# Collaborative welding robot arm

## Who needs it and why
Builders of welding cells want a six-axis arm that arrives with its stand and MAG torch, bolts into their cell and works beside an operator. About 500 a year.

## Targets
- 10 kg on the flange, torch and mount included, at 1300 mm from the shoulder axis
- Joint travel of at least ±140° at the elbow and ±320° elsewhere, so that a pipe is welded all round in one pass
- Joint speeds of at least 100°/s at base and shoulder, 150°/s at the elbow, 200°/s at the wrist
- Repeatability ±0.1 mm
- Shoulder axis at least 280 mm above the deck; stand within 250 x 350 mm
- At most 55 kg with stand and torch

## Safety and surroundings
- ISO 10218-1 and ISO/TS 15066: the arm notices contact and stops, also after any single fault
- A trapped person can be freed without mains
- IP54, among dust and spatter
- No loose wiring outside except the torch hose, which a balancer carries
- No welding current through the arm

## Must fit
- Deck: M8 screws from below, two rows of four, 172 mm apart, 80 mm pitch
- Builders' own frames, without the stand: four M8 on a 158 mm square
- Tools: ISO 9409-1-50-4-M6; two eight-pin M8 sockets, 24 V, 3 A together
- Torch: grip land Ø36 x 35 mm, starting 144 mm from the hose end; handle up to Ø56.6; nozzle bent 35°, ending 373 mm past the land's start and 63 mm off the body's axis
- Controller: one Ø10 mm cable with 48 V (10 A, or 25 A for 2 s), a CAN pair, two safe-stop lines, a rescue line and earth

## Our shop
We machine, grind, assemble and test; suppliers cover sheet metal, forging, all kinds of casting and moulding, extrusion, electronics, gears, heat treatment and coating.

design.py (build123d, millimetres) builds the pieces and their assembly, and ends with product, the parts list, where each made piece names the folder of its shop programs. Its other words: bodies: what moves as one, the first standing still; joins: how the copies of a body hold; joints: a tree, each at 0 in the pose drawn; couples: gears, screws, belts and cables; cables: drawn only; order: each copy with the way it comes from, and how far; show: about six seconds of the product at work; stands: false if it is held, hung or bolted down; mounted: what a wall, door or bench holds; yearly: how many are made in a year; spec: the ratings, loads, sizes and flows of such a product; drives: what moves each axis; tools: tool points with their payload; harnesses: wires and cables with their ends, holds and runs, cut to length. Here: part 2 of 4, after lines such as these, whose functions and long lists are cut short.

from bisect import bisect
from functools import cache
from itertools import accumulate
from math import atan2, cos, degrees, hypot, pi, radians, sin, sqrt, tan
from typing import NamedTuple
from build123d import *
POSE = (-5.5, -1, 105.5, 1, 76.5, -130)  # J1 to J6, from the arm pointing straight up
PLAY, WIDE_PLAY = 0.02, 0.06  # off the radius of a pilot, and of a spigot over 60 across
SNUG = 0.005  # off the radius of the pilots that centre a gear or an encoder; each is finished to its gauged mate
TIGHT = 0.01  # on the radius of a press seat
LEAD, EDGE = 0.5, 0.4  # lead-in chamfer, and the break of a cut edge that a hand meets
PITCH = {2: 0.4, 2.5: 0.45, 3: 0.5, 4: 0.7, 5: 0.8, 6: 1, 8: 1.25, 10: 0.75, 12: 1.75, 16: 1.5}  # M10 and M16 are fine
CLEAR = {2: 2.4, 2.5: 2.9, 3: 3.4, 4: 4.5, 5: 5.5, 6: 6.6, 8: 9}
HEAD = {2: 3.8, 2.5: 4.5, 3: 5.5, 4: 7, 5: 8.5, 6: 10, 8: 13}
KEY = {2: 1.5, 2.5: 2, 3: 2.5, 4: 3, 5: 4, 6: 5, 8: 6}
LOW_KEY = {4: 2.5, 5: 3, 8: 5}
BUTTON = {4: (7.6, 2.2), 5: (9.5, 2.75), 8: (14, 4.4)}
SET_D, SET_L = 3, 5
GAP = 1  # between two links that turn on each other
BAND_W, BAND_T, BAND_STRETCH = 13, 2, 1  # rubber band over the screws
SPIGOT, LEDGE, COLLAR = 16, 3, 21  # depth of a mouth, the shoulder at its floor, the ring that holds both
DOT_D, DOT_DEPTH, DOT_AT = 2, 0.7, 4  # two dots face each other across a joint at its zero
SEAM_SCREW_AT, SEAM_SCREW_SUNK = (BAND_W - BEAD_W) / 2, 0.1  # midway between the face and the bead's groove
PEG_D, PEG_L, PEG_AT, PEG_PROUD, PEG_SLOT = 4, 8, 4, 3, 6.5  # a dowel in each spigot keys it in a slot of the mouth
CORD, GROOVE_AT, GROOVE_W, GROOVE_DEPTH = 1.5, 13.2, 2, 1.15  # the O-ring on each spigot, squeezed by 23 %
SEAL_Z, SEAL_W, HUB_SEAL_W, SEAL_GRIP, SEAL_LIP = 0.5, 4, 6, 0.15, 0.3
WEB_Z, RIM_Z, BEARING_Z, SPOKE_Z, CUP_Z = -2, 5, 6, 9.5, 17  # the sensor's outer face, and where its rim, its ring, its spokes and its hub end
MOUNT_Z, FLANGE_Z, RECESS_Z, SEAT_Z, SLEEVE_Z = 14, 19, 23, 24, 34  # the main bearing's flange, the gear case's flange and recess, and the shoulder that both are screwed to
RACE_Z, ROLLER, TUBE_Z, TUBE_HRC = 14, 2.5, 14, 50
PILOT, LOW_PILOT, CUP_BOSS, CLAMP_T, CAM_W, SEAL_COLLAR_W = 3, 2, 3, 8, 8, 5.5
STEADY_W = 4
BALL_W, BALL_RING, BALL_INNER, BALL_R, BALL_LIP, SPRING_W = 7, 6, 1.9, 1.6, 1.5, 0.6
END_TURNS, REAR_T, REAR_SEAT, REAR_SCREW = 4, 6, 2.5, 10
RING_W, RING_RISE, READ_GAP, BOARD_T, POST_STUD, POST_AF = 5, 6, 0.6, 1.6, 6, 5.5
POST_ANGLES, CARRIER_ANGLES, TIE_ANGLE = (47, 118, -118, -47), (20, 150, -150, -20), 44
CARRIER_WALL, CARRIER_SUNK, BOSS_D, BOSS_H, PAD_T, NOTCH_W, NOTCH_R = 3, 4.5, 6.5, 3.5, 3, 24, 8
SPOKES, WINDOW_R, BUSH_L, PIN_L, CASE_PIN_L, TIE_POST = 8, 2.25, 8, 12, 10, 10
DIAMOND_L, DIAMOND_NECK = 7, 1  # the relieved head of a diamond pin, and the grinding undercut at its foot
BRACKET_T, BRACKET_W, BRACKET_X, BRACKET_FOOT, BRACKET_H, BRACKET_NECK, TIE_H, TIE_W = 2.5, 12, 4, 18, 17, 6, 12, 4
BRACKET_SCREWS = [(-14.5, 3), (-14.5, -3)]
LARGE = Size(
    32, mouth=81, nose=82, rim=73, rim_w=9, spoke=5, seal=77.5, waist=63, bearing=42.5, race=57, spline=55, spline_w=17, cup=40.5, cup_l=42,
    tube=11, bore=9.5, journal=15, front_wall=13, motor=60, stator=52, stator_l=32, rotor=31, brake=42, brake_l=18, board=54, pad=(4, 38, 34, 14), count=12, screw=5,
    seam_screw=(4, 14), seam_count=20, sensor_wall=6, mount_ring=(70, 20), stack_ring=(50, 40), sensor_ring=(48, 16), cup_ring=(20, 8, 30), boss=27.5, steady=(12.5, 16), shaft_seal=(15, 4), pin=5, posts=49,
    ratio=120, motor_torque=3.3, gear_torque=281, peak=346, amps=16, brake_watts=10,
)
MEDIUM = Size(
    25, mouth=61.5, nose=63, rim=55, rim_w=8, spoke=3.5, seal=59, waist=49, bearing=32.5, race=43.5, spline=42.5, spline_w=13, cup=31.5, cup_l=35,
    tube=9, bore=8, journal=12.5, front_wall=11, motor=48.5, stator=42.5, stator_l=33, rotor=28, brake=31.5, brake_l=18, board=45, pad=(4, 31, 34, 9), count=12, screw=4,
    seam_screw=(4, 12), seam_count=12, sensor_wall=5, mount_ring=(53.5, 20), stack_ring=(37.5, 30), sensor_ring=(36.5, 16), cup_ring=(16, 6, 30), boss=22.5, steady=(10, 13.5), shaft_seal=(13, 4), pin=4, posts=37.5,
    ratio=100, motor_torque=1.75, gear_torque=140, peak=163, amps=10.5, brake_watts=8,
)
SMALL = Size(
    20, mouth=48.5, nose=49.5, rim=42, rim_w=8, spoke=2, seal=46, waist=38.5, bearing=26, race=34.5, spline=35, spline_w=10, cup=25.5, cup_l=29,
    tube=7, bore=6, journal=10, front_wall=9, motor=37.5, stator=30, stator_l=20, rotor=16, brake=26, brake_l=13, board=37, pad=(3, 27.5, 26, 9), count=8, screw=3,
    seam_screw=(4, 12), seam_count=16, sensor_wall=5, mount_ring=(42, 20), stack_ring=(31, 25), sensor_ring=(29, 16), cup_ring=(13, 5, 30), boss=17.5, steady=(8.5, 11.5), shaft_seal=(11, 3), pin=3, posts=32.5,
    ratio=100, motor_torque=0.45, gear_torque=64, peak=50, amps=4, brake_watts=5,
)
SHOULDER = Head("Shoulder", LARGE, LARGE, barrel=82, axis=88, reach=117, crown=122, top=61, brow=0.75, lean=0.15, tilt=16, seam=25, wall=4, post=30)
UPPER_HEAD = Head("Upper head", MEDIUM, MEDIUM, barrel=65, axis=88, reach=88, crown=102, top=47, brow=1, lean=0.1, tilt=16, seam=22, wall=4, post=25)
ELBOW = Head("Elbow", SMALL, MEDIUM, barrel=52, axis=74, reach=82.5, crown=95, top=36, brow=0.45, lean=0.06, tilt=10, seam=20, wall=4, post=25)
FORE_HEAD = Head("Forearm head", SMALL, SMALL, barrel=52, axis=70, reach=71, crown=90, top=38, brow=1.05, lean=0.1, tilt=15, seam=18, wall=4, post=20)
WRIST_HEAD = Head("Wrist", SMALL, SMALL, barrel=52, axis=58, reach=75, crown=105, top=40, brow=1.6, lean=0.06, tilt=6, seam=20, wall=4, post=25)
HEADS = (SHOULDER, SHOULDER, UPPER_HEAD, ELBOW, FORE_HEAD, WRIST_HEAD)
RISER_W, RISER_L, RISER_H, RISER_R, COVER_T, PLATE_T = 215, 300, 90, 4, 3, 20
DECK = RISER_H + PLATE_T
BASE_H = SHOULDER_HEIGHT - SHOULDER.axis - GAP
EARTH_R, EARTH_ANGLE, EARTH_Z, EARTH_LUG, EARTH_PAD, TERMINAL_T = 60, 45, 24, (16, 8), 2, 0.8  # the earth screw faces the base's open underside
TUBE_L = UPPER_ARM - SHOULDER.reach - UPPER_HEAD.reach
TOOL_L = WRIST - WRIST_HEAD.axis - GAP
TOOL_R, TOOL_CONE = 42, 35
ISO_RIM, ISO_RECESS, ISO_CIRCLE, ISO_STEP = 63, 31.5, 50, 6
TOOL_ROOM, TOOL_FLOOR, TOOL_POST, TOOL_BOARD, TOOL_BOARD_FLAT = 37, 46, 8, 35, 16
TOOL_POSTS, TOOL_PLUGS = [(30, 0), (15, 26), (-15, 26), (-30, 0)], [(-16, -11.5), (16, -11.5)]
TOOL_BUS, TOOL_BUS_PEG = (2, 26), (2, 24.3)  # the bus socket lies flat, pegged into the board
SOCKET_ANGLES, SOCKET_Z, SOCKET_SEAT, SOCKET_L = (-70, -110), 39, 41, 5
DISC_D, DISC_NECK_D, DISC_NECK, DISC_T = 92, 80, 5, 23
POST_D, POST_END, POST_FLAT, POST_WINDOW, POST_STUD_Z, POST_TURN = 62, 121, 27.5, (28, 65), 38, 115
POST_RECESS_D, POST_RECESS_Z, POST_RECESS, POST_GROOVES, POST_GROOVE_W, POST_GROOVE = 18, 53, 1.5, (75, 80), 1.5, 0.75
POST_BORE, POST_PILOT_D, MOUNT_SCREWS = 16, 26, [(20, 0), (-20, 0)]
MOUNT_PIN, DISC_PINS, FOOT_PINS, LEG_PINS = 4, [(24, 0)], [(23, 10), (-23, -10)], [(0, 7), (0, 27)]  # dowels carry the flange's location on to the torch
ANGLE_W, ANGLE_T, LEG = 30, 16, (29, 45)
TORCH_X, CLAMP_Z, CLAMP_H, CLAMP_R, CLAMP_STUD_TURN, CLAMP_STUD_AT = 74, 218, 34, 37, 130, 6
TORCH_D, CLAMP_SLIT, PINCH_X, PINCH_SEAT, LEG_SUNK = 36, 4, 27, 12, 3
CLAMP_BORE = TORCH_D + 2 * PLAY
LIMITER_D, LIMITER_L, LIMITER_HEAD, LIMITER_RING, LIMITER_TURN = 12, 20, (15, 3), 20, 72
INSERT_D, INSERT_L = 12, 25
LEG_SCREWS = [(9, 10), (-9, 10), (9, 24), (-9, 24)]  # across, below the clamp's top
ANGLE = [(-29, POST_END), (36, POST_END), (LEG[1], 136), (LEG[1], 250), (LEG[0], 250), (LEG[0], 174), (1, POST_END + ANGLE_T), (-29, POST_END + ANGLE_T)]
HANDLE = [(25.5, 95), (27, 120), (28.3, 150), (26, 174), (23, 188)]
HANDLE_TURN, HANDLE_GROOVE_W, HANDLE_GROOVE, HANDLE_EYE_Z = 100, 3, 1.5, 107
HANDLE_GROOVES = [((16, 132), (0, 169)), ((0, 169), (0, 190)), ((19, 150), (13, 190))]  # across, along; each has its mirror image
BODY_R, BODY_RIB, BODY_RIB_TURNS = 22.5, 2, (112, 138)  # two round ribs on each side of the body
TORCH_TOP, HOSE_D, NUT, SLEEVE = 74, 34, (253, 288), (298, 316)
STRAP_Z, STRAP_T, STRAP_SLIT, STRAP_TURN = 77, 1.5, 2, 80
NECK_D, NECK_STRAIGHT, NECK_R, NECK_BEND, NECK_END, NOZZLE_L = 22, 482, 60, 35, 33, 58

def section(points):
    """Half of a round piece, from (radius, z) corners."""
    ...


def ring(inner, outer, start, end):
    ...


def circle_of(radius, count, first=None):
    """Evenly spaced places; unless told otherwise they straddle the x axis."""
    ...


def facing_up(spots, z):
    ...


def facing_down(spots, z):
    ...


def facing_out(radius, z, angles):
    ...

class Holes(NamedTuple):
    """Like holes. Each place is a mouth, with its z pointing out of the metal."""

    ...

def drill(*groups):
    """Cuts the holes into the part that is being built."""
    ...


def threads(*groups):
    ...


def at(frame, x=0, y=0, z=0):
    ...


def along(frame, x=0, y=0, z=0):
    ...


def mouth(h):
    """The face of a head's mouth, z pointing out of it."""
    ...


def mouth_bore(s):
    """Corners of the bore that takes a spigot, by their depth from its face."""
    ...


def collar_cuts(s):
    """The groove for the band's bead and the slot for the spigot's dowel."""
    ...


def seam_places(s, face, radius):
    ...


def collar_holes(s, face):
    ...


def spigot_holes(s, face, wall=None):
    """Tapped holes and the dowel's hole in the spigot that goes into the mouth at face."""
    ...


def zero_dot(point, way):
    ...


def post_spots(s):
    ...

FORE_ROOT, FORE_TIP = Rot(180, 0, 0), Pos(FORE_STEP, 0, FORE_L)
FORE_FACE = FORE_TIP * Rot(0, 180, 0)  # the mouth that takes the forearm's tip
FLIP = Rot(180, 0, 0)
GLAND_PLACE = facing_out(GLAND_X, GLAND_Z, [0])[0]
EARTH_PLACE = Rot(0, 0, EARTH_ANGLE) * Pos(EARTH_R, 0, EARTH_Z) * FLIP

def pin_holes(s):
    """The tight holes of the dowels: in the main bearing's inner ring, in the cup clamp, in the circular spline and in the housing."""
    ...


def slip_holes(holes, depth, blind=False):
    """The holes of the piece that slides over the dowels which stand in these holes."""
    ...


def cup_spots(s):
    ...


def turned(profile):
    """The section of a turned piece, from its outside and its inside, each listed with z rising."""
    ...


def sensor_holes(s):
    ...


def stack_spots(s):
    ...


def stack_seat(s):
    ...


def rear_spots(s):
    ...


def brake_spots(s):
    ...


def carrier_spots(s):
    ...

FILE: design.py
def carrier_profile(s):
    """A cup over the brake. It centres the encoders' read head and the output ring's bearing, which slides in its bore; its thick deck takes the drive's heat into the joint's metal."""
    roof, floor, seat, bore, edge = s.reader_z + 0.4, s.reader_z + BOARD_T, s.reader + PLAY, s.journal + RING_RISE + 1, s.posts - BOSS_D / 2 - 0.5
    inner = [(s.skirt + LEAD, s.brake_z), (s.skirt, s.brake_z + LEAD), (s.skirt, roof), (seat + 0.3, roof), (seat, roof + 0.3), (seat, floor), (bore, floor)]
    ball = s.steady[1] + SNUG
    inner += [(bore, s.steady_z), (ball + 0.3, s.steady_z), (ball, s.steady_z + 0.3), (ball, s.deck_z - 0.3), (ball + 0.3, s.deck_z), (edge, s.deck_z), (edge, s.board_z)]
    return [(s.carrier, s.brake_z), (s.carrier, s.board_z)], inner


def reader_spots(s):
    return circle_of(s.reader - 2.5, 3, 0)


def carrier_holes(s):
    aside = degrees(TIE_W / s.carrier)
    return {
        "screws": Holes(facing_up(carrier_spots(s), s.deck_z), CLEAR[3], s.deck_z - s.reader_z, counterbore=(HEAD[3] + 0.5, CARRIER_SUNK)),
        "posts": Holes(facing_up(post_spots(s), s.board_z), 3, POST_STUD, "tapped", blind=True),
        "reader": Holes(facing_down(reader_spots(s), s.reader_z + BOARD_T), 2, 5.5, "tapped", blind=True),
        "key": Holes(facing_out(s.brake + 1, s.outer_ring_z + RING_W / 2, [180]), 5, s.brake - s.journal - RING_RISE + 0.5),  # to the output ring's set screw
        "tie": Holes(facing_out(s.carrier, s.brake_top + 3, [TIE_ANGLE - aside, TIE_ANGLE + aside]), TIE_W, CARRIER_WALL + 0.5),
    }


def back_notch(s, radius):
    """The cartridge's own leads come up behind the brake."""
    with BuildSketch() as sketch:
        with Locations((-s.brake, 0)):
            RectangleRounded(NOTCH_W, NOTCH_W, radius, align=(Align.MAX, Align.CENTER))
    return sketch.sketch


def make_drive_carrier(s):
    with BuildPart() as part:
        revolve(turned(carrier_profile(s)), Axis.Z)
        split(bisect_by=Plane.XY.offset(s.deck_z), keep=Keep.BOTTOM)
        with BuildSketch(Plane.XY.offset(s.deck_z)):
            with Locations(*post_spots(s)):
                Circle(BOSS_D / 2)
        extrude(amount=BOSS_H)
        extrude(back_notch(s, NOTCH_R), s.board_z, mode=Mode.SUBTRACT)
        drill(*carrier_holes(s).values())
    return part.part


def shaft_profile(s):
    """The wave generator is pressed on a seat that is ground together with both journals."""
    start, end, front, magnets = s.shaft_z, s.ring_z + RING_W, s.motor_z + BALL_LIP + BALL_W, s.stator_z + END_TURNS
    nose, hub, cam, journal, seat = s.collar_bore - TIGHT, s.journal - 0.5 - TIGHT, s.cam_seat, s.journal + TIGHT / 2, s.journal + 1.5 - PLAY
    outer = [(nose - 0.3, start), (nose, start + 1), (nose, s.motor_z - CAM_W), (cam, s.motor_z - CAM_W + LEAD), (cam, front - BALL_W)]
    outer += [(journal, front - BALL_W + 2 * LEAD), (journal, front), (seat, front), (seat, magnets - 2), (seat + 2, magnets - 2)]
    outer += [(seat + 2, magnets), (seat, magnets), (seat, s.rear_z), (journal, s.rear_z), (journal, s.brake_z - 1.5), (hub, s.brake_z - 0.5), (hub, end - 0.3), (hub - 0.3, end)]
    return outer, [(s.tube + 0.5, start), (s.tube + 0.5, end)]


def shaft_flats(s):
    """From and to: two flats drive the wave generator, and two the brake's hub and the encoder ring."""
    return (s.shaft_z, s.motor_z + BALL_LIP), (s.brake_z, s.ring_z + RING_W)


def make_rotor_shaft(s):
    with BuildPart() as part:
        revolve(turned(shaft_profile(s)), Axis.Z)
        for start, end in shaft_flats(s):
            with BuildSketch(Plane.XY.offset(start)):
                with PolarLocations(s.flat + 2, 2):
                    Rectangle(4, 2 * s.journal)
            extrude(amount=end - start, mode=Mode.SUBTRACT)
    return part.part


def seal_collar_profile(s):
    """It keeps the wave generator on the shaft, and carries the seal that shuts the grease off from the shaft's bore."""
    (seat, wide), bore, rim = s.shaft_seal, s.collar_bore, s.journal + 4
    start, end = s.shaft_z - wide, s.motor_z - CAM_W
    outer = [(rim - LEAD, start), (rim, start + LEAD), (rim, end - 0.3), (rim - 0.3, end)]
    return outer, [(seat + LEAD, start), (seat, start + LEAD), (seat, s.shaft_z), (bore, s.shaft_z), (bore, end - 0.3), (bore + 0.3, end)]


def set_screw_holes(s):
    """Threads for the set screws, each with the radius that its tip bears on."""
    rim = s.journal + RING_RISE
    return {
        name: (Holes(facing_out(outer, z, angles), SET_D, outer - inner + 0.3, "tapped"), inner) for name, outer, inner, z, angles in (
            ("Seal collar", s.journal + 4, s.flat, s.shaft_z + SEAL_COLLAR_W / 2, [0, 180]),
            ("Motor encoder ring", rim, s.flat, s.ring_z + RING_W / 2, [180]),
            ("Output encoder ring", rim, s.tube - TIGHT, s.outer_ring_z + RING_W / 2, [180]),
        )
    }


def make_seal_collar(s):
    with BuildPart() as part:
        revolve(turned(seal_collar_profile(s)), Axis.Z)
        drill(set_screw_holes(s)["Seal collar"][0])
    return part.part


def cup_clamp_profile(s):
    start, face, pilot, seat = CUP_Z - 2 * PILOT, CUP_Z + CUP_BOSS, s.centre - SNUG, s.tube
    end = face + CLAMP_T
    outer = [(pilot - LEAD, start), (pilot, start + LEAD), (pilot, face), (s.boss, face), (s.boss, end)]
    return outer, [(s.bore, start), (s.bore, TUBE_Z), (seat, TUBE_Z), (seat, end - LEAD), (seat + LEAD, end)]


def cup_clamp_holes(s):
    return Holes(facing_down(cup_spots(s), CUP_Z + CUP_BOSS), s.cup_ring[1], CLAMP_T, "tapped"), pin_holes(s)["cup"]


def make_cup_clamp(s):
    with BuildPart() as part:
        revolve(turned(cup_clamp_profile(s)), Axis.Z)
        drill(*cup_clamp_holes(s))
    return part.part


def centre_tube_profile(s):
    """Its root is pressed into the cup clamp, down to the floor, and its other end sets the output ring's gap. It is hardened and plunge-ground, as the shaft seal runs on it."""
    root, outer, step = s.tube + TIGHT, s.tube - TIGHT, CUP_Z + CUP_BOSS + CLAMP_T
    outside = [(root - 0.3, TUBE_Z), (root, TUBE_Z + 0.8), (root, step), (outer, step), (outer, s.tube_end - 0.8), (outer - 0.3, s.tube_end)]
    return outside, [(s.bore, TUBE_Z), (s.bore, s.tube_end)]


def make_centre_tube(s):
    with BuildPart() as part:
        revolve(turned(centre_tube_profile(s)), Axis.Z)
    return part.part


def board_outline(s):
    """Round, with a flat where the bus comes up from the mouth and a notch for the cartridge's own leads."""
    with BuildSketch() as sketch:
        Circle(s.board)
        with Locations((s.board, 0)):
            Rectangle(12, 2 * s.board, mode=Mode.SUBTRACT)
        add(back_notch(s, 3), mode=Mode.SUBTRACT)
        Circle(s.tube + 1, mode=Mode.SUBTRACT)
    return sketch.sketch


def socket_spots(s):
    """Where the sockets stand on a drive board."""
    bus, aside = s.tube + 12, s.tube + 2.5
    return {
        "centre": (bus, -aside), "side": (bus, aside), "motor": (s.pad[0], {LARGE: 20, MEDIUM: 16.5, SMALL: 16}[s]), "brake": (4 - s.brake, 17),
        "encoder": (8 - s.brake, -16), "gauge": (0, -s.tube - 9), "heat": (-s.tube - 6, 11), "keypad": (4, -27),
    }


def board_holes(posts):
    return Holes(facing_up(posts, BOARD_T), 3.2, BOARD_T), Holes(facing_up(BRACKET_SCREWS, BOARD_T), 2.2, BOARD_T)


def make_drive_board(s):
    with BuildPart() as part:
        extrude(board_outline(s), BOARD_T)
        drill(*board_holes(post_spots(s)))
    return part.part


BRACKET_HOLES = Holes(facing_down(BRACKET_SCREWS, 0), 2, BRACKET_T, "tapped")


def make_cable_bracket():
    """An angle that stands beside the bore; the cable tie lies in its neck."""
    back = -BRACKET_X - BRACKET_T
    with BuildPart() as part:
        with BuildSketch(Plane.XZ) as side:
            Polygon((-BRACKET_FOOT, 0), (-BRACKET_X, 0), (-BRACKET_X, BRACKET_H), (back, BRACKET_H), (back, BRACKET_T), (-BRACKET_FOOT, BRACKET_T), align=None)
            fillet(side.vertices().sort_by_distance((back, BRACKET_T))[0], BRACKET_T)
            fillet(side.vertices().sort_by_distance((-BRACKET_X, 0))[0], 2 * BRACKET_T)
        extrude(amount=BRACKET_W / 2, both=True)
        with Locations((back, 0, TIE_H)):
            with GridLocations(0, BRACKET_W, 1, 2):
                Box(4 * BRACKET_T, BRACKET_W - BRACKET_NECK, TIE_W, mode=Mode.SUBTRACT)
        drill(BRACKET_HOLES)
    return part.part


# ---------------------------------------------------------------- bought pieces of a cartridge
def main_bearing_holes(s):
    return Holes(facing_down(circle_of(s.sensor_ring[0], s.count), BEARING_Z), s.screw, s.sensor_ring[1] + WEB_Z - BEARING_Z + 1.5, "tapped", blind=True)


def roller_row(race):
    """The crossed rollers, drawn as one rib round the inner ring"""
    return [(race, RACE_Z - ROLLER), (race + ROLLER, RACE_Z), (race, RACE_Z + ROLLER)]


def make_main_bearing_inner(s):
    with BuildPart() as part:
        revolve(section([(s.bearing, BEARING_Z), (s.race, BEARING_Z), *roller_row(s.race), (s.race, FLANGE_Z), (s.bearing, FLANGE_Z)]), Axis.Z)
        chamfer(part.edges().filter_by(GeomType.CIRCLE).group_by(SortBy.RADIUS)[0], LEAD)
        drill(main_bearing_holes(s), pin_holes(s)["ring"])
    return part.part


def bearing_flange_holes(s):
    return Holes(facing_down(circle_of(s.mount_ring[0], s.count), MOUNT_Z), CLEAR[s.screw], FLANGE_Z - MOUNT_Z)


def make_main_bearing_outer(s):
    race, face, back, body, flange, pilot = s.race + 0.05, BEARING_Z + 0.5, RECESS_Z - 0.5, s.mount_ring[0] - HEAD[s.screw] / 2 - 0.5, s.seal - 1, s.bearing_pilot
    outer = [(body, face), (body, MOUNT_Z), (flange, MOUNT_Z), (flange, FLANGE_Z), (pilot, FLANGE_Z), (pilot, back - LEAD), (pilot - LEAD, back)]
    with BuildPart() as part:
        revolve(turned((outer, [(race, face), *roller_row(race), (race, back)])), Axis.Z)
        drill(bearing_flange_holes(s))
    return part.part


def make_flexspline(s):
    """The thin cup; its teeth are drawn as a plain band"""
    floor, boss, thin = CUP_Z + 1, CUP_Z + CUP_BOSS, 0.5
    outer = [(s.centre, CUP_Z), (s.boss, CUP_Z), (s.boss, floor), (s.cup - thin, floor), (s.cup - thin, s.spline_z), (s.cup, s.spline_z), (s.cup, s.motor_z)]
    inner = [(s.centre, boss - LEAD), (s.centre + LEAD, boss), (s.boss, boss), (s.boss, floor + thin), (s.cup - 2 * thin, floor + thin), (s.cup - 2 * thin, s.motor_z)]
    with BuildPart() as part:
        revolve(turned((outer, inner)), Axis.Z)
        drill(Holes(facing_up(cup_spots(s), boss), CLEAR[s.cup_ring[1]], CUP_BOSS), slip_holes(pin_holes(s)["cup"], CUP_BOSS))
    return part.part


def make_circular_spline(s):
    with BuildPart() as part:
        revolve(ring(s.cup + 0.05, s.spline, s.spline_z, s.motor_z), Axis.Z)
        chamfer(part.edges().filter_by(GeomType.CIRCLE).group_by(SortBy.RADIUS)[-1], LEAD)
        drill(Holes(facing_up(stack_spots(s), s.motor_z), CLEAR[s.screw], s.spline_w), pin_holes(s)["spline"])
    return part.part


def flatted_bore(s):
    with BuildSketch() as sketch:
        Circle(s.journal - 0.5)
        Rectangle(2 * s.hub_flat, 2 * s.journal, mode=Mode.INTERSECT)
    return sketch.sketch


def make_wave_generator(s):
    """The oval cam with its thin ball bearing; its hub holds the rotor's front bearing. Drawn round"""
    with BuildPart() as part:
        revolve(ring(0, s.cup - 1.05, s.motor_z - CAM_W, s.motor_z - 1), Axis.Z)
        revolve(ring(0, s.journal + 1.5, s.motor_z - 1, s.motor_z + BALL_LIP), Axis.Z)
        revolve(ring(s.cup - 7, s.cup - 3, s.motor_z - 2, s.motor_z), Axis.Z, mode=Mode.SUBTRACT)
        extrude(flatted_bore(s), s.motor_z + BALL_LIP, mode=Mode.SUBTRACT)
    return part.part


def make_stator(s):
    with BuildPart() as part:
        revolve(ring(s.rotor + 0.5, s.stator, s.stator_z + END_TURNS, s.stator_z + s.stator_l - END_TURNS), Axis.Z)
        revolve(ring(s.rotor + 1.5, s.stator - 2, s.stator_z, s.stator_z + s.stator_l), Axis.Z)
    return part.part


def make_rotor(s):
    with BuildPart() as part:
        revolve(ring(s.journal + 1.5, s.rotor, s.stator_z + END_TURNS, s.stator_z + s.stator_l - END_TURNS), Axis.Z)
        chamfer(part.edges().filter_by(GeomType.CIRCLE), LEAD)
    return part.part


def ball_row(s, play=0):
    """The balls, drawn as one rib round the inner ring"""
    return ring(s.journal + 1, s.journal + BALL_RING / 2 + play, BALL_W / 2 - BALL_R - play, BALL_W / 2 + BALL_R + play)


def make_ball_bearing_inner(s):
    with BuildPart() as part:
        revolve(ring(s.journal, s.journal + BALL_INNER, 0, BALL_W), Axis.Z)
        chamfer(part.edges().filter_by(GeomType.CIRCLE).group_by(SortBy.RADIUS)[0], 0.3)
        revolve(ball_row(s), Axis.Z)
    return part.part


def make_ball_bearing_outer(s):
    with BuildPart() as part:
        revolve(ring(s.journal + BALL_INNER + 0.05, s.journal + BALL_RING, 0, BALL_W), Axis.Z)
        revolve(ball_row(s, 0.05), Axis.Z, mode=Mode.SUBTRACT)
        chamfer(part.edges().filter_by(GeomType.CIRCLE).group_by(SortBy.RADIUS)[-1], 0.3)
    return part.part


def make_wave_spring(s):
    """Drawn as a flat ring at its fitted height"""
    with BuildPart() as part:
        revolve(ring(s.journal + BALL_RING - 2.5, s.journal + BALL_RING - 0.4, 0, SPRING_W), Axis.Z)
    return part.part


def make_brake(s):
    """Coil body, armature and counter plate, with the slot that the disc runs in."""
    with BuildPart() as part:
        revolve(ring(s.journal + 3, s.brake, s.brake_z, s.brake_top), Axis.Z)
        revolve(ring(0, s.journal + 4.5, s.brake_z, s.brake_z + 8), Axis.Z, mode=Mode.SUBTRACT)
        revolve(ring(0, s.brake - 6, s.brake_z + 2, s.brake_z + 5), Axis.Z, mode=Mode.SUBTRACT)
        drill(Holes(facing_down(brake_spots(s), s.brake_z), CLEAR[3], s.brake_l))
    return part.part


def hub_square(s, play=0):
    with BuildSketch() as sketch:
        Circle(s.journal + 3.5 + play)
        RegularPolygon(s.journal + 1.5 + play, 4, major_radius=False, rotation=45, mode=Mode.INTERSECT)
    return sketch.sketch


def make_brake_hub(s):
    """It sits on the shaft's flats, between their shoulder and the encoder ring."""
    with BuildPart() as part:
        extrude(Pos(0, 0, s.brake_z) * hub_square(s), 7)
        revolve(ring(0, s.journal + 1.2, s.brake_z, s.ring_z), Axis.Z)
        extrude(flatted_bore(s), s.ring_z, mode=Mode.SUBTRACT)
    return part.part


def make_brake_disc(s):
    """It slides on the hub's square, so that the armature clamps both its faces."""
    with BuildPart() as part:
        revolve(ring(0, s.brake - 7, s.brake_z + 2.1, s.brake_z + 4.9), Axis.Z)
        extrude(hub_square(s, 2 * PLAY), s.ring_z, mode=Mode.SUBTRACT)
    return part.part


def make_motor_encoder_ring(s):
    with BuildPart() as part:
        revolve(ring(s.journal - 0.5, s.journal + RING_RISE, s.ring_z, s.ring_z + RING_W), Axis.Z)
        chamfer(part.edges().filter_by(GeomType.CIRCLE), 0.3)
        drill(set_screw_holes(s)["Motor encoder ring"][0])
    return part.part


def make_output_encoder_ring(s):
    """Its hub is pressed into a ball bearing. Its lip lies on the centre tube's end, and is rounded for the wires."""
    rim, back, hub, shoulder = s.journal + RING_RISE, s.outer_ring_z + RING_W, s.steady[0] + TIGHT / 2, s.steady[0] + 0.8
    outer = [(rim - 0.3, s.outer_ring_z), (rim, s.outer_ring_z + 0.3), (rim, back), (shoulder, back), (shoulder, s.steady_z), (hub, s.steady_z), (hub, s.deck_z - 0.3), (hub - 0.3, s.deck_z)]
    inner = [(s.tube + 0.3, s.outer_ring_z), (s.tube, s.outer_ring_z + 0.3), (s.tube, s.tube_end), (s.bore, s.tube_end), (s.bore, s.deck_z)]
    with BuildPart() as part:
        revolve(turned((outer, inner)), Axis.Z)
        fillet(part.edges().filter_by(GeomType.CIRCLE).group_by(Axis.Z)[-1].sort_by(SortBy.RADIUS)[0], 0.8)
        drill(set_screw_holes(s)["Output encoder ring"][0])
    return part.part


def make_encoder_reader(s):
    """A board between the two magnet rings, with a circuit of its own on each face. Pickups that lie opposite each other cancel a ring's run-out. Its lead leaves a block underneath."""
    with BuildPart() as part:
        revolve(ring(s.journal, s.reader, s.reader_z, s.reader_z + BOARD_T), Axis.Z)
        with Locations((3.5 - s.reader, -5, s.reader_z)):
            Box(3, 7, 3, align=(Align.CENTER, Align.CENTER, Align.MAX))
        drill(Holes(facing_down(reader_spots(s), s.reader_z), CLEAR[2], BOARD_T))
    return part.part


def make_gap_pad(s):
    """The transistors under the board press half a millimetre into it."""
    x, y, wide, deep = s.pad
    with BuildPart() as part:
        with Locations((x, y, s.deck_z)):
            Box(wide, deep, PAD_T, align=(Align.CENTER, Align.CENTER, Align.MIN))
    return part.part


def steady_row(s, play=0):
    """The balls of the encoder's bearing, drawn as one rib round the inner ring"""
    bore, outside = s.steady
    return ring(bore + 0.5, outside - 1 + play, STEADY_W / 4 - play, 3 * STEADY_W / 4 + play)


def make_encoder_bearing_inner(s):
    with BuildPart() as part:
        revolve(ring(s.steady[0], s.steady[0] + 1, 0, STEADY_W), Axis.Z)
        chamfer(part.edges().filter_by(GeomType.CIRCLE).group_by(SortBy.RADIUS)[0], 0.2)
        revolve(steady_row(s), Axis.Z)
    return part.part


def make_encoder_bearing_outer(s):
    with BuildPart() as part:
        revolve(ring(s.steady[0] + 1.05, s.steady[1], 0, STEADY_W), Axis.Z)
        revolve(steady_row(s, 0.05), Axis.Z, mode=Mode.SUBTRACT)
        chamfer(part.edges().filter_by(GeomType.CIRCLE).group_by(SortBy.RADIUS)[-1], 0.2)
    return part.part


def make_cable_bush(s):
    """Its flared mouth keeps the wires off the sensor's edge."""
    seat, lip = s.bore + 1 - WIDE_PLAY, s.bore + 2.2
    with BuildPart() as part:
        revolve(section([(s.bore, WEB_Z + BUSH_L), (seat, WEB_Z + BUSH_L), (seat, WEB_Z), (lip, WEB_Z), (lip, WEB_Z - 0.8), (s.bore + 1.2, WEB_Z - 0.8), (s.bore + 0.3, WEB_Z), (s.bore, WEB_Z + 1.5)]), Axis.Z)
    return part.part


def seal_body(shaft, bore, face, back):
    """A rotary lip seal, closed at its face and open toward its back."""
    lip, case, way = shaft - SEAL_LIP, bore + SEAL_GRIP, 1 if back > face else -1
    web = face + 1.2 * way
    with BuildPart() as part:
        revolve(section([(lip + 0.8, face), (case, face), (case, back), (bore - 1.2, back), (bore - 1.2, web), (lip + 1.6, web), (lip + 0.9, back - 0.6 * way), (lip, back - 0.8 * way), (lip, back - 1.4 * way)]), Axis.Z)
    return part.part


def make_lip_seal(s):
    return seal_body(s.rim, s.seal, SEAL_Z, SEAL_Z + SEAL_W)


def make_hub_seal(s):
    """It keeps the gear's grease from the sensor's windows."""
    return seal_body(s.boss, s.bearing, SPOKE_Z + 0.5, SPOKE_Z + 0.5 + HUB_SEAL_W)


def make_shaft_seal(s):
    return seal_body(s.tube, s.shaft_seal[0], s.shaft_z, s.shaft_z - s.shaft_seal[1])


def gauge_radius(s):
    return (s.boss + s.bearing - 1) / 2


def make_gauge_bridge(s):
    """A flexible ring with the amplifier. It crosses each spoke at mid-length with a shear rosette; every other one belongs to the second bridge."""
    with BuildPart() as part:
        revolve(ring(gauge_radius(s) - 2.5, gauge_radius(s) + 2.5, WEB_Z - 0.4, WEB_Z), Axis.Z)
        with Locations((-gauge_radius(s), 0, WEB_Z - 2)):
            Box(4, 7, 4)
    return part.part


def post_threads(length):
    return [*threads(Holes([Pos(0, 0, length)], 3, 7)), {"male": True, "d": 3, "pitch": PITCH[3], "from": [0, 0, 0], "to": [0, 0, -POST_STUD]}]


def make_post(length):
    with BuildPart() as part:
        with BuildSketch():
            RegularPolygon(POST_AF / 2, 6, major_radius=False)
        extrude(amount=length)
        revolve(ring(0, 1.5, -POST_STUD, 0), Axis.Z)
        drill(Holes([Pos(0, 0, length)], 3, 7))
    return part.part


# ---------------------------------------------------------------- tool flange
def tool_flange_profile():
    s, seat, step = SMALL, SMALL.mouth - BAND_T, TOOL_L - ISO_STEP
    rim, recess = ISO_RIM / 2 - PLAY, ISO_RECESS / 2
    outer = [(seat, 0), (seat, BAND_W), (s.nose, BAND_W), (s.nose, BAND_W + 1), (TOOL_R, TOOL_CONE), (TOOL_R, step - LEAD), (TOOL_R - LEAD, step), (rim, step), (rim, TOOL_L - LEAD), (rim - LEAD, TOOL_L)]
    inner = [*mouth_bore(s), (TOOL_ROOM, SPIGOT), (TOOL_ROOM, TOOL_FLOOR), (0, TOOL_FLOOR), (0, step), (recess, step), (recess, TOOL_L - LEAD), (recess + LEAD, TOOL_L)]
    return outer, inner


ISO_SPOTS, ISO_PIN = circle_of(ISO_CIRCLE / 2, 4), [(0, -ISO_CIRCLE / 2)]
ISO_HOLES = Holes(facing_up(ISO_SPOTS, TOOL_L), 6, 11, "tapped", blind=True), Holes(facing_up(ISO_PIN, TOOL_L), 6, 7, "reamed", blind=True)
TOOL_POST_HOLES = Holes(facing_down(TOOL_POSTS, TOOL_FLOOR), 3, 7, "tapped", blind=True)
SOCKET_PLACES = facing_out(SOCKET_SEAT, SOCKET_Z, SOCKET_ANGLES)
SOCKET_HOLES = Holes([place * Pos(0, 0, 3) for place in SOCKET_PLACES], 10, 8, "tapped", counterbore=(14, 3))
TOOL_TAPER = (SMALL.nose - TOOL_R) / (TOOL_CONE - BAND_W - 1)
TOOL_DOT = zero_dot((0, (DOT_AT - 1) * TOOL_TAPER - SMALL.nose, BAND_W + DOT_AT), (0, -1, TOOL_TAPER))


def make_tool_flange():
    with BuildPart() as part:
        revolve(turned(tool_flange_profile()), Axis.Z)
        add(FLIP * collar_cuts(SMALL), mode=Mode.SUBTRACT)
        drill(*ISO_HOLES, TOOL_POST_HOLES, SOCKET_HOLES, TOOL_DOT, collar_holes(SMALL, FLIP))
    return part.part


def tool_board_outline():
    with BuildSketch() as sketch:
        Circle(TOOL_BOARD)
        with Locations((0, -TOOL_BOARD_FLAT)):
            Rectangle(2 * TOOL_BOARD, TOOL_BOARD, align=(Align.CENTER, Align.MAX), mode=Mode.SUBTRACT)
    return sketch.sketch


def make_tool_board():
    with BuildPart() as part:
        extrude(tool_board_outline(), BOARD_T)
        drill(*board_holes(TOOL_POSTS), Holes(facing_up([TOOL_BUS_PEG], BOARD_T), 3, BOARD_T))
    return part.part


def make_tool_socket():
    """M8 eight-pin socket to IEC 61076-2-104, on an M10 x 0.75 panel thread."""
    with BuildPart() as part:
        revolve(section([(0, -SOCKET_L), (5, -SOCKET_L), (5, 0), (6.5, 0), (6.5, 2), (5, 2), (5, 6), (4, 6), (4, 1), (2.8, 1), (2.8, 5.5), (0, 5.5)]), Axis.Z)
        drill(Holes(facing_up([(0, 0), *circle_of(1.8, 7)], 5.5), 0.7, 4))
    return part.part


# ---------------------------------------------------------------- torch mount
def torch_disc_profile():
    start, neck, rim, pilot = LEAD - ISO_STEP, DISC_NECK_D / 2, DISC_D / 2, POST_PILOT_D / 2
    outer = [(neck, start), (neck, DISC_NECK), (rim - 1, DISC_NECK), (rim, DISC_NECK + 1), (rim, DISC_T - 1), (rim - 1, DISC_T)]
    return outer, [(ISO_RIM / 2 + LEAD, start), (ISO_RIM / 2, start + LEAD), (ISO_RIM / 2, 0), (pilot, 0), (pilot, DISC_T - LEAD), (pilot + LEAD, DISC_T)]


DISC_SEAT = 11  # under the flange screws' heads
LIMITER_SPOTS = circle_of(LIMITER_RING, 2, LIMITER_TURN)
DISC_HOLES = Holes(facing_up(ISO_SPOTS, DISC_T), CLEAR[6], DISC_T, counterbore=(11, DISC_T - DISC_SEAT)), Holes(facing_up(LIMITER_SPOTS, DISC_T), 6, 12, "tapped", blind=True)
DISC_PIN_HOLE = Holes(facing_down(ISO_PIN, 0), 5.98, 10, "reamed", blind=True)

DISC_DOWEL, FOOT_DOWELS, CLAMP_DOWELS = (
    Holes(places, MOUNT_PIN - 2 * TIGHT, PIN_L / 2, "reamed", blind=True)
    for places in (facing_up(DISC_PINS, DISC_T), facing_down(FOOT_PINS, POST_END), [Pos(LEG[1], y, CLAMP_Z + z) * Rot(0, -90, 0) for y, z in LEG_PINS])
)


def make_torch_disc():
    with BuildPart() as part:
        revolve(turned(torch_disc_profile()), Axis.Z)
        drill(*DISC_HOLES, DISC_PIN_HOLE, DISC_DOWEL)
    return part.part


def insulator_profile():
    start, pilot, body = DISC_T - PILOT, POST_PILOT_D / 2 - 0.05, POST_D / 2
    outer = [(pilot - LEAD, start), (pilot, start + LEAD), (pilot, DISC_T), (body, DISC_T), (body, POST_END - 1), (body - 1, POST_END)]
    return outer, [(POST_BORE / 2, start), (POST_BORE / 2, POST_END)]


LIMITER_HOLES = Holes(facing_up(LIMITER_SPOTS, POST_END), LIMITER_D + 0.1, POST_END - DISC_T, counterbore=(LIMITER_HEAD[0] + 0.5, POST_END - DISC_T - LIMITER_L + LIMITER_HEAD[1]))
INSERT_HOLES = Holes(facing_up(MOUNT_SCREWS, POST_END), INSERT_D, INSERT_L + 3, "tapped", blind=True)
INSERT_THREAD = Holes([Pos()], 6, INSERT_L, "tapped")
WINDOW_SCREW = Holes(facing_out(POST_FLAT, POST_STUD_Z, [POST_TURN]), 4, 10, "tapped", blind=True)
INSULATOR_PIN_HOLES = [slip_holes(holes, PIN_L / 2 + 1, blind=True) for holes in (DISC_DOWEL, FOOT_DOWELS)]


def make_insulator():
    with BuildPart() as part:
        revolve(turned(insulator_profile()), Axis.Z)
        with Locations(Rot(0, 0, POST_TURN) * Pos(POST_FLAT, 0, POST_WINDOW[0])):
            Box(10, POST_D, POST_WINDOW[1] - POST_WINDOW[0], align=(Align.MIN, Align.CENTER, Align.MIN), mode=Mode.SUBTRACT)
        with Locations(*facing_out(POST_FLAT, POST_RECESS_Z, [POST_TURN])):
            Cylinder(POST_RECESS_D / 2, 2 * POST_RECESS, mode=Mode.SUBTRACT)
        for z in POST_GROOVES:
            revolve(ring(POST_D / 2 - POST_GROOVE, POST_D, z - POST_GROOVE_W / 2, z + POST_GROOVE_W / 2), Axis.Z, mode=Mode.SUBTRACT)
        drill(LIMITER_HOLES, INSERT_HOLES, WINDOW_SCREW, *INSULATOR_PIN_HOLES)
    return part.part


def leg_places(x):
    return [Pos(x, y, CLAMP_Z + z) * Rot(0, -90, 0) for y, z in LEG_SCREWS]


ANGLE_HOLES = Holes(facing_up(MOUNT_SCREWS, POST_END + ANGLE_T + 36), CLEAR[6], ANGLE_T + 36, counterbore=(HEAD[6] + 1, 36)), Holes(leg_places(LEG[0]), CLEAR[5], LEG[1] - LEG[0], counterbore=(9, LEG_SUNK))
LEG_PIN_HOLES = slip_holes(CLAMP_DOWELS, PIN_L / 2 + 1, blind=True)


def angle_outline():
    with BuildSketch(Plane.XZ) as sketch:
        Polygon(*ANGLE, align=None)
        fillet([sketch.vertices().sort_by_distance(corner)[0] for corner in (ANGLE[2], ANGLE[5], ANGLE[6])], 10)
    return sketch.sketch


def make_torch_bracket():
    with BuildPart() as part:
        extrude(angle_outline(), ANGLE_W / 2, both=True)
        drill(*ANGLE_HOLES, FOOT_DOWELS, LEG_PIN_HOLES)
    return part.part


def make_mount_sleeve():
    """It stands on the disc and takes the screw's preload; its head holds the post down."""
    rim, neck = LIMITER_HEAD[0] / 2, LIMITER_L - LIMITER_HEAD[1]
    outer = [(LIMITER_D / 2 - LEAD, 0), (LIMITER_D / 2, LEAD), (LIMITER_D / 2, neck), (rim, neck), (rim, LIMITER_L)]
    with BuildPart() as part:
        revolve(turned((outer, [(CLEAR[6] / 2, 0), (CLEAR[6] / 2, LIMITER_L)])), Axis.Z)
    return part.part


def make_mount_insert():
    """It is screwed in flush with epoxy, and the bracket bears on it."""
    with BuildPart() as part:
        revolve(ring(0, INSERT_D / 2, -INSERT_L, 0), Axis.Z)
        chamfer(part.edges().sort_by(Axis.Z)[0], 1)
        drill(INSERT_THREAD)
    return part.part


PINCH_PLACE = Pos(TORCH_X + PINCH_X, -PINCH_SEAT, CLAMP_Z + CLAMP_H / 2) * Rot(90, 0, 0)
CLAMP_HOLES = Holes(leg_places(LEG[1]), 5, 8.5, "tapped", blind=True)
CLAMP_STUD = Holes([Pos(TORCH_X, 0) * place for place in facing_out(CLAMP_R, CLAMP_Z + CLAMP_STUD_AT, [CLAMP_STUD_TURN])], 5, 10, "tapped", blind=True)
PINCH_HOLES = Holes([PINCH_PLACE * Pos(0, 0, 20)], CLEAR[6], 20 + PINCH_SEAT, counterbore=(11, 20)), Holes([PINCH_PLACE * Pos(0, 0, -PINCH_SEAT - CLAMP_SLIT / 2)], 6, 13, "tapped", blind=True)


def clamp_outline():
    with BuildSketch(Plane.XY.offset(CLAMP_Z)) as sketch:
        with Locations((TORCH_X, 0)):
            Circle(CLAMP_R)
        with Locations((LEG[1], 0)):
            Rectangle(CLAMP_R, 2 * CLAMP_R, align=(Align.MAX, Align.CENTER), mode=Mode.SUBTRACT)
    return sketch.sketch


def make_torch_clamp():
    with BuildPart() as part:
        extrude(clamp_outline(), CLAMP_H)
        drill(Holes(facing_down([(TORCH_X, 0)], CLAMP_Z), CLAMP_BORE, CLAMP_H, countersink=CLAMP_BORE + 2 * LEAD))
        with Locations((TORCH_X, 0, CLAMP_Z)):
            Box(CLAMP_R, CLAMP_SLIT, CLAMP_H, align=(Align.MIN, Align.CENTER, Align.MIN), mode=Mode.SUBTRACT)
        drill(CLAMP_HOLES, *PINCH_HOLES, CLAMP_DOWELS, CLAMP_STUD)
    return part.part


# ---------------------------------------------------------------- the bought torch, about its own axis
GAS_WAY, LINER_R, WIRE_R = 6, 2.2, 0.7
CONDUCTOR_R, JACKET_R, NOZZLE_GAP = 8.5, 9.5, 2  # only the neck's inner tube, the tip holder and the tip are live
NECK_ROOT, TIP_SEAT, TIP_STUD = (278, 281), 30, 6  # the collar that the nut draws against the body, and the tip's thread
NECK_TIP = Pos(-NECK_R, 0, NECK_STRAIGHT) * Rot(0, -NECK_BEND, 0) * Pos(NECK_R, 0, NECK_END)


def make_torch_collar():
    """A slit strap round the handle's end."""
    radius, end = HANDLE[0]
    with BuildPart() as part:
        revolve(ring(radius - STRAP_T, radius, STRAP_Z, end), Axis.Z)
        with PolarLocations(radius, 1, STRAP_TURN):
            Box(4 * STRAP_T, STRAP_SLIT, 2 * end, mode=Mode.SUBTRACT)
    return part.part


def handle_body(inset=0):
    skin = [(r - inset, z) for r, z in HANDLE]
    with BuildPart() as part:
        with BuildSketch(Plane.XZ):
            with BuildLine():
                Spline(*skin)
                Polyline(skin[-1], (GAS_WAY, skin[-1][1]), (GAS_WAY, skin[0][1]), skin[0])
            make_face()
        revolve(axis=Axis.Z)
    return part.part


def make_torch_handle():
    radius, start = HANDLE[0]
    with BuildPart() as part:
        add(handle_body())
        with BuildSketch(Plane.YZ.rotated((0, 0, HANDLE_TURN))):  # grooves and a thumb recess, on both sides
            for (x0, z0), (x1, z1) in HANDLE_GROOVES:
                SlotCenterPoint(((x0 + x1) / 2, (z0 + z1) / 2), (x0, z0), HANDLE_GROOVE_W)
            mirror(about=Plane.YZ)
            with Locations((0, HANDLE_EYE_Z)):
                SlotOverall(11, 5)
        extrude(amount=2 * radius, both=True, mode=Mode.SUBTRACT)
        add(handle_body(HANDLE_GROOVE))
        revolve(ring(GAS_WAY, radius - STRAP_T, STRAP_Z, start), Axis.Z)
        revolve(ring(GAS_WAY, radius, TORCH_TOP, STRAP_Z), Axis.Z)
    return part.part


def make_torch_body():
    start, grip = HANDLE[-1][1], TORCH_D / 2
    with BuildPart() as part:
        revolve(section([(GAS_WAY, start), (BODY_R, start), (BODY_R, CLAMP_Z), (grip, CLAMP_Z), (grip, NECK_ROOT[0]), (GAS_WAY, NECK_ROOT[0])]), Axis.Z)
        with BuildSketch(Plane.XY.offset(start + 4)):
            with Locations(*[spot for turn in BODY_RIB_TURNS for spot in circle_of(BODY_R - 0.5, 2, turn)]):
                Circle(BODY_RIB)
        extrude(amount=CLAMP_Z - start - 5)
    return part.part


def make_torch_nut():
    start, end = NUT
    with BuildPart() as part:
        revolve(section([(TORCH_D / 2, start), (22, start), (22, start + 5), (24.5, start + 6), (24.5, end - 3), (21, end), (14, end), (14, SLEEVE[0]), (NECK_D / 2, SLEEVE[0]), (NECK_D / 2, NECK_ROOT[1]), (TORCH_D / 2, NECK_ROOT[1])]), Axis.Z)
        with Locations((0, 0, (start + end) / 2)):
            with PolarLocations(27, 12):
                Cylinder(4, end - start, mode=Mode.SUBTRACT)
    return part.part


def make_neck_sleeve():
    with BuildPart() as part:
        revolve(ring(NECK_D / 2 - 4 * TIGHT, NECK_D / 2 + 1, *SLEEVE), Axis.Z)
    return part.part


def neck_tube(inner, outer):
    with BuildSketch() as wall:
        Circle(outer)
        Circle(inner, mode=Mode.SUBTRACT)
    with BuildPart() as part:
        extrude(Pos(0, 0, NECK_STRAIGHT) * wall.sketch, NECK_ROOT[0] - NECK_STRAIGHT)
        revolve(Pos(0, 0, NECK_STRAIGHT) * wall.sketch, Axis((-NECK_R, 0, NECK_STRAIGHT), (0, -1, 0)), NECK_BEND)
        extrude(NECK_TIP * wall.sketch, -NECK_END)
    return part.part


def make_swan_neck():
    with BuildPart() as part:
        add(neck_tube(JACKET_R, NECK_D / 2))
        revolve(ring(JACKET_R, NECK_D / 2 + 5, *NECK_ROOT), Axis.Z)
    return part.part


def make_neck_insulation():
    return neck_tube(CONDUCTOR_R, JACKET_R)


def make_neck_conductor():
    return neck_tube(GAS_WAY, CONDUCTOR_R)


def make_liner():
    return neck_tube(WIRE_R, LINER_R)


TIP_HOLE = Holes([Pos(0, 0, TIP_SEAT)], 6, TIP_STUD + 2, "tapped")


def make_tip_holder():
    with BuildPart() as part:
        revolve(section([(WIRE_R, 0), (7, 0), (7, 16), (4, 16), (4, TIP_SEAT), (WIRE_R, TIP_SEAT)]), Axis.Z)
        drill(Holes(facing_up(circle_of(5, 4), 16), 1.6, 16), TIP_HOLE)
    return part.part


def make_gas_distributor():
    """It insulates the nozzle from the tip holder, and with its flange from the neck."""
    with BuildPart() as part:
        revolve(ring(7 - TIGHT, 10 + TIGHT, 0, 18), Axis.Z)
        revolve(ring(7 - TIGHT, 11.5, 0, NOZZLE_GAP), Axis.Z)
    return part.part


def make_contact_tip():
    with BuildPart() as part:
        revolve(section([(WIRE_R, TIP_SEAT - TIP_STUD), (3, TIP_SEAT - TIP_STUD), (3, TIP_SEAT), (4, TIP_SEAT), (4, NOZZLE_L - 8), (2, NOZZLE_L - 1), (WIRE_R, NOZZLE_L - 1)]), Axis.Z)
    return part.part


def make_gas_nozzle():
    with BuildPart() as part:
        revolve(section([(10, NOZZLE_GAP), (11.5, NOZZLE_GAP), (12.5, NOZZLE_GAP + 2), (12.5, 22), (11.5, 24), (11.5, 38), (9, NOZZLE_L), (7.5, NOZZLE_L), (10, 38)]), Axis.Z)
    return part.part


# ---------------------------------------------------------------- standard parts
def screw_body(d, length, head, key, top, socket):
    with BuildPart() as part:
        revolve(section([(0, -length), (0.4 * d, -length), (d / 2, 0.1 * d - length), *head, (0, top)]), Axis.Z)
        with BuildSketch(Plane.XY.offset(top)):
            RegularPolygon(key / 2, 6, major_radius=False)
        extrude(amount=-socket, mode=Mode.SUBTRACT)
    return part.part


def make_screw(d, length):
    r = HEAD[d] / 2
    return screw_body(d, length, [(d / 2, 0), (r, 0), (r, 0.9 * d), (r - 0.1 * d, d)], KEY[d], d, 0.55 * d)


def make_countersunk_screw(d, length):
    return screw_body(d, length, [(d / 2, -0.62 * d), (1.12 * d, 0)], LOW_KEY[d], 0, 0.44 * d)


def make_button_screw(d, length):
    across, high = BUTTON[d]
    dome = [(across / 2 * r, high * z) for r, z in ((1, 0), (1, 0.15), (0.9, 0.42), (0.68, 0.76), (0.42, 1))]
    return screw_body(d, length, [(d / 2, 0), *dome], LOW_KEY[d], high, 0.6 * high)


def make_set_screw(d, length):
    return screw_body(d, length, [(d / 2, 0)], d / 2, 0, 2)


def make_dowel(d, length):
    with BuildPart() as part:
        revolve(ring(0, d / 2, 0, length), Axis.Z)
        chamfer(part.edges().filter_by(GeomType.CIRCLE), d / 10)
    return part.part


def make_diamond_pin(d, length):
    """A dowel whose head is relieved to two lands, which bear along y."""
    with BuildPart() as part:
        add(make_dowel(d, length))
        with BuildSketch(Plane.XY.offset(length)):
            Circle(d)
            with BuildSketch(mode=Mode.SUBTRACT):
                Circle(d / 2 - TIGHT)
                Polygon((0.4 * d, 0), (0, 0.8 * d), (-0.4 * d, 0), (0, -0.8 * d), mode=Mode.INTERSECT)
        extrude(amount=-DIAMOND_L, mode=Mode.SUBTRACT)
        revolve(ring(0.42 * d, d, length - DIAMOND_L - DIAMOND_NECK / 2, length - DIAMOND_L + DIAMOND_NECK / 2), Axis.Z, mode=Mode.SUBTRACT)
    return part.part


# ---------------------------------------------------------------- the chain of links
BASE = Pos(0, 0, DECK)
J1 = BASE * Pos(0, 0, BASE_H + GAP) * Rot(0, 0, POSE[0] - 90)
J2 = J1 * mouth(SHOULDER) * Pos(0, 0, GAP) * Rot(0, 0, 180 + POSE[1])
TUBE = J2 * mouth(SHOULDER)
J3 = TUBE * Pos(0, 0, TUBE_L) * FLIP * mouth(UPPER_HEAD).inverse()
J4 = J3 * Rot(0, 0, 180 + POSE[2]) * Pos(0, 0, -GAP) * mouth(ELBOW).inverse()
FORE = J4 * Pos(0, 0, -GAP) * FLIP * Rot(0, 0, POSE[3])
J5 = FORE * FORE_FACE * mouth(FORE_HEAD).inverse()
J6 = J5 * Rot(0, 0, 180 + POSE[4]) * Pos(0, 0, -GAP) * mouth(WRIST_HEAD).inverse()
TOOL = J6 * Pos(0, 0, -GAP) * FLIP * Rot(0, 0, POSE[5])
FACE = TOOL * Pos(0, 0, TOOL_L)
TORCH = FACE * Pos(TORCH_X, 0, 0)
FRAMES = (J1, J2, J3, J4, J5, J6)
OUTPUT_MOUTHS = (BASE * Pos(0, 0, BASE_H), J1 * mouth(SHOULDER), J4 * mouth(ELBOW), FORE * FORE_ROOT, J6 * mouth(WRIST_HEAD), TOOL * FLIP)
LINKS = ("base", "shoulder", "upper arm", "elbow", "forearm", "wrist", "flange")
HOUSED_IN, DRIVES = (1, 2, 2, 3, 4, 5), (0, 1, 3, 4, 5, 6)  # the link that holds each cartridge, and the link on its output
AXIS_WAYS = (1, 1, 1, -1, 1, -1)

# ---------------------------------------------------------------- every copy, with its body, its joins and its step
PLACES, STANDARD, JOINS, ORDER = {}, {}, [], []
BODIES = {link: [] for link in LINKS}
NORMS = {"Screw": "ISO4762", "Countersunk screw": "ISO10642", "Button screw": "ISO7380", "Set screw": "ISO4026"}


def fit(piece, place, body):
    PLACES.setdefault(piece, []).append(place)
    copy = f"{piece}-{len(PLACES[piece])}"
    BODIES.setdefault(body, []).append(copy)
    return copy


def put(copies, frame=None, travel=0):
    """A step of assembly: the copies come in along the frame's z, from below if travel is negative."""
    step = {"put": [copies] if isinstance(copies, str) else list(copies)}
    return step | {"from": along(frame, z=travel / abs(travel)), "travel": abs(travel)} if travel else step


def group(name, steps):
    ORDER.append({"group": name, "steps": steps})
    return "@" + name


def screws(d, length, frame, places, body, kind="Screw", sunk=0):
    """The step that puts in a set of parallel screws. Screws go in with medium thread locker, which also seals those of the seams. Those of the sensors are of class 12.9; those in aluminium are tightened as for class 8.8.
    Those of the caps have a dry nylon patch instead, as the liquid crazes PC-ABS, and are only drawn snug."""
    piece = f"{kind} M{d}x{length}"
    STANDARD[piece] = {"bought": f"{NORMS[kind]} M{d}x{length}"}
    return put([fit(piece, frame * place, body) for place in places], frame * places[0], length + sunk + 2)


def set_screws(s, kind, frame, body):
    """The steps that lock a ring on its shaft."""
    holes, tip = set_screw_holes(s)[kind]
    sunk = hypot(*tuple(holes.places[0].position)[:2]) - tip - SET_L
    return [screws(SET_D, SET_L, frame, [place * Pos(0, 0, -sunk)], body, "Set screw", round(sunk)) for place in holes.places]


def dowels(length, frame, holes, holder, body, deep=None):
    """The step that presses dowels into tight holes, or bonds them into slip holes."""
    size = f"{round(holes.d)}x{length}"
    STANDARD[f"Dowel {size}"] = {"bought": f"ISO2338 {size}"}
    pins = [fit(f"Dowel {size}", frame * place * Pos(0, 0, -(deep or holes.depth)), body) for place in holes.places]
    JOINS.extend([pin, holder, "press" if holes.d < round(holes.d) else "glue"] for pin in pins)
    return put(pins, frame * holes.places[0], length + 5)


def diamond_pins(length, frame, holes, holder, body):
    """The step that presses in pins with their lands along their circle: a pilot or a round dowel locates the piece, and these only clock it and take torque."""
    seats = [Plane(at(place, z=-holes.depth), (place.position.X, place.position.Y, 0), along(place, z=1)) for place in holes.places]
    pins = [fit(f"Diamond pin {round(holes.d)}x{length}", frame * seat.location, body) for seat in seats]
    JOINS.extend([pin, holder, "press"] for pin in pins)
    return put(pins, frame * holes.places[0], length + 5)


def dress_spigot(s, face, link, body):
    """The steps that bond the dowel into the spigot for the mouth at face, which seals its hole, and roll the O-ring on."""
    STANDARD[f"Seam ring {s.gear}"] = {"bought": f"ORING {2 * (s.land - CORD):g}x{CORD}"}
    seal = put(fit(f"Seam ring {s.gear}", face * Pos(0, 0, -GROOVE_AT), body)) | {"in_place": "opened"}  # a closed ring that is stretched on
    return [dowels(PEG_L, Pos(), spigot_holes(s, face)[1], link, body, PEG_L - PEG_PROUD), seal]


def build_joint(k):
    """Builds joint k aside: motor, gear, board, and all three into the housing. Gives its copies by kind."""
    h, frame, name = HEADS[k], FRAMES[k], f"J{k + 1}"
    s, out = h.size, OUTPUT_MOUTHS[k] * Pos(0, 0, GAP)
    fixed, driven, rotor = LINKS[HOUSED_IN[k]], LINKS[DRIVES[k]], f"{name} rotor"
    pins, holes = pin_holes(s), sensor_holes(s)
    c = {"Housing": fit(f"{h.name} housing", frame, fixed)}
    for kinds, place, body in (
        (("Gear case", "Motor housing", "Rear flange", "Main bearing outer", "Circular spline", "Stator", "Brake", "Drive carrier", "Encoder reader", "Gap pad", "Lip seal"), frame, fixed),
        (("Rotor shaft", "Rotor", "Wave generator", "Seal collar", "Shaft seal", "Brake hub", "Brake disc", "Motor encoder ring"), frame, rotor),
        (("Torque sensor", "Gauge bridge", "Cable bush", "Main bearing inner", "Hub seal", "Flexspline", "Cup clamp", "Centre tube"), out, driven),
        (("Output encoder ring",), frame, driven),
        (("Wave spring",), frame * Pos(0, 0, s.rear_z + BALL_W), fixed),
        (("Drive board",), frame * Pos(0, 0, s.board_z), fixed),
    ):
        c |= {kind: fit(f"{kind} {s.gear}", place, body) for kind in kinds}
    c["Cable bracket"] = fit("Cable bracket", frame * Pos(0, 0, s.board_top), fixed)
    c["Tie post"] = fit(f"Post {TIE_POST}", out * holes["post"].places[0], driven)
    front, rear = ([fit(f"Ball bearing {race} {s.gear}", frame * Pos(0, 0, z), body) for race, body in (("inner", rotor), ("outer", fixed))] for z in (s.motor_z + BALL_LIP, s.rear_z))
    steady = [fit(f"Encoder bearing {race} {s.gear}", frame * Pos(0, 0, s.steady_z), body) for race, body in (("inner", driven), ("outer", fixed))]
    c["Cap posts"] = [fit(f"Post {h.post}", frame * place, fixed) for place in facing_up(post_spots(s), s.board_top)]
    JOINS.extend([c[a], c[b], how] for a, b, how in (
        ("Stator", "Motor housing", "glue"), ("Rotor", "Rotor shaft", "glue"), ("Wave generator", "Rotor shaft", "press"), ("Centre tube", "Cup clamp", "press"),
        ("Gauge bridge", "Torque sensor", "glue"), ("Cable bush", "Torque sensor", "glue"), ("Gap pad", "Drive carrier", "glue"),
        ("Lip seal", "Housing", "press"), ("Hub seal", "Main bearing inner", "press"), ("Shaft seal", "Seal collar", "press"),
    ))
    JOINS.extend([[front[0], c["Rotor shaft"], "press"], [rear[0], c["Rotor shaft"], "press"], [front[1], c["Motor housing"], "glue"], [steady[0], c["Output encoder ring"], "press"]])

    shaft = group(f"{name} shaft", [put(c["Rotor shaft"]), put(c["Rotor"], frame, 70), put(front, frame, -30), put(rear, frame, 45)])
    seal = group(f"{name} seal collar", [put(c["Seal collar"]), put(c["Shaft seal"], frame, -10)])
    motor = group(f"{name} motor", [
        put(c["Motor housing"]), put(c["Stator"], frame, 45), put(shaft, frame, 75), put(c["Wave spring"], frame, 40), put(c["Rear flange"], frame, 45),
        screws(3, REAR_SCREW, frame, facing_up(rear_spots(s), s.rear_z + PILOT + REAR_SEAT), fixed, sunk=REAR_T),
        put(c["Wave generator"], frame, -20), put(seal, frame, -12), *set_screws(s, "Seal collar", frame, rotor),
        put(c["Brake hub"], frame, 30), put([c["Brake"], c["Brake disc"]], frame, 30), screws(3, s.brake_l + 7, frame, facing_up(brake_spots(s), s.brake_top), fixed),
        put(c["Motor encoder ring"], frame, 10), *set_screws(s, "Motor encoder ring", frame, rotor),
    ])
    cup = group(f"{name} cup", [put(c["Cup clamp"]), diamond_pins(PIN_L, out, pins["cup"], c["Cup clamp"], driven), put(c["Centre tube"], frame, 20), put(c["Flexspline"], frame, -55)])
    encoder = group(f"{name} output ring", [put(c["Output encoder ring"]), put(steady, frame, 10)])
    carrier = group(f"{name} carrier", [
        put(c["Drive carrier"]), put(encoder, frame, -45), put(c["Encoder reader"], frame, -35), screws(2, 6, frame, facing_down(reader_spots(s), s.reader_z), fixed, sunk=25), put(c["Gap pad"], frame, 10),
    ])
    board = group(f"{name} board", [put(c["Drive board"]), put(c["Cable bracket"], frame, 20), screws(2, 4, frame, facing_down(BRACKET_SCREWS, s.board_z), fixed)])
    spline = group(f"{name} spline", [put(c["Circular spline"]), dowels(PIN_L, frame, pins["spline"], c["Circular spline"], fixed)])
    # a film of anaerobic flange sealant closes the grease room between main bearing, gear case, circular spline and motor housing
    cartridge = group(f"{name} cartridge", [
        put(c["Gear case"]), put(spline, frame, 20), put(cup, frame, 60), put(motor, frame, 120),
        screws(s.screw, s.stack_ring[1], frame, facing_down(stack_spots(s), stack_seat(s)), fixed, sunk=10),
        put(carrier, frame, 45), screws(3, s.brake_l + 17, frame, facing_up(carrier_spots(s), s.deck_z - CARRIER_SUNK), fixed, sunk=8),
        *set_screws(s, "Output encoder ring", frame, driven), put(board, frame, 20), put(c["Cap posts"], frame, 20),
    ])
    bearing = group(f"{name} bearing", [put([c["Main bearing inner"], c["Main bearing outer"]]), diamond_pins(PIN_L, out, pins["ring"], c["Main bearing inner"], driven), put(c["Hub seal"], frame, -20)])
    sensor = group(f"{name} sensor", [
        put(c["Torque sensor"]), *dress_spigot(s, OUTPUT_MOUTHS[k], c["Torque sensor"], driven), put(c["Cable bush"], frame, -30), put(c["Gauge bridge"], frame, -20), put(c["Tie post"], frame, -25),
    ])
    hub_screws = screws(*s.cup_ring[1:], out, holes["hub"].places, driven, sunk=SPIGOT)  # with flange sealant on both faces of the flexspline's boss
    c["Hub screws"] = hub_screws["put"]  # tightened last and crosswise, while the motor creeps round; its current then shows whether the mesh is even
    c["Group"] = group(f"{name} head", [
        put(c["Housing"]), dowels(CASE_PIN_L, frame, pins["case"], c["Housing"], fixed) | {"travel": 40}, put(cartridge, frame, -200), put(bearing, frame, -30),
        screws(s.screw, s.mount_ring[1], frame, bearing_flange_holes(s).places, fixed, sunk=MOUNT_Z),
        put(c["Lip seal"], frame, -10), put(sensor, frame, -25),
        screws(s.screw, s.sensor_ring[1], out, holes["ring"].places, driven, sunk=SPIGOT), hub_screws,
    ])
    return c


def close_seam(s, face, link, body, band="Band"):
    """The steps for the radial screws through the mouth at face, and the band that covers their heads."""
    steps = [screws(*s.seam_screw, Pos(), [place], body, "Countersunk screw", 12) for place in seam_places(s, face, s.mouth - BAND_T - SEAM_SCREW_SUNK)]
    copy = fit(f"{band} {s.gear}", face, body)
    JOINS.append([copy, link, "press"])  # it holds by its stretch and its bead
    return [*steps, put(copy) | {"in_place": "opened"}]  # a closed ring that is stretched over the link


JOINT = [build_joint(k) for k in range(6)]

# the base takes the first head aside, and then its cable and the earth screw through its open underside
BASE_GROUP = group("base", [
    put(fit("Base", BASE, "base")),
    put(JOINT[0]["Group"], J1, 30),
    *close_seam(LARGE, OUTPUT_MOUTHS[0], "Base-1", "base", "Base band"),
    put(fit("Gland", BASE * GLAND_PLACE, "base"), BASE * GLAND_PLACE, 15),
    screws(5, 10, BASE, [EARTH_PLACE * Pos(0, 0, TERMINAL_T)], "base", sunk=EARTH_Z),
])

# riser, plate and base
RISER = Pos(0, 0, RISER_H / 2) * Rot(90, 0, 0)
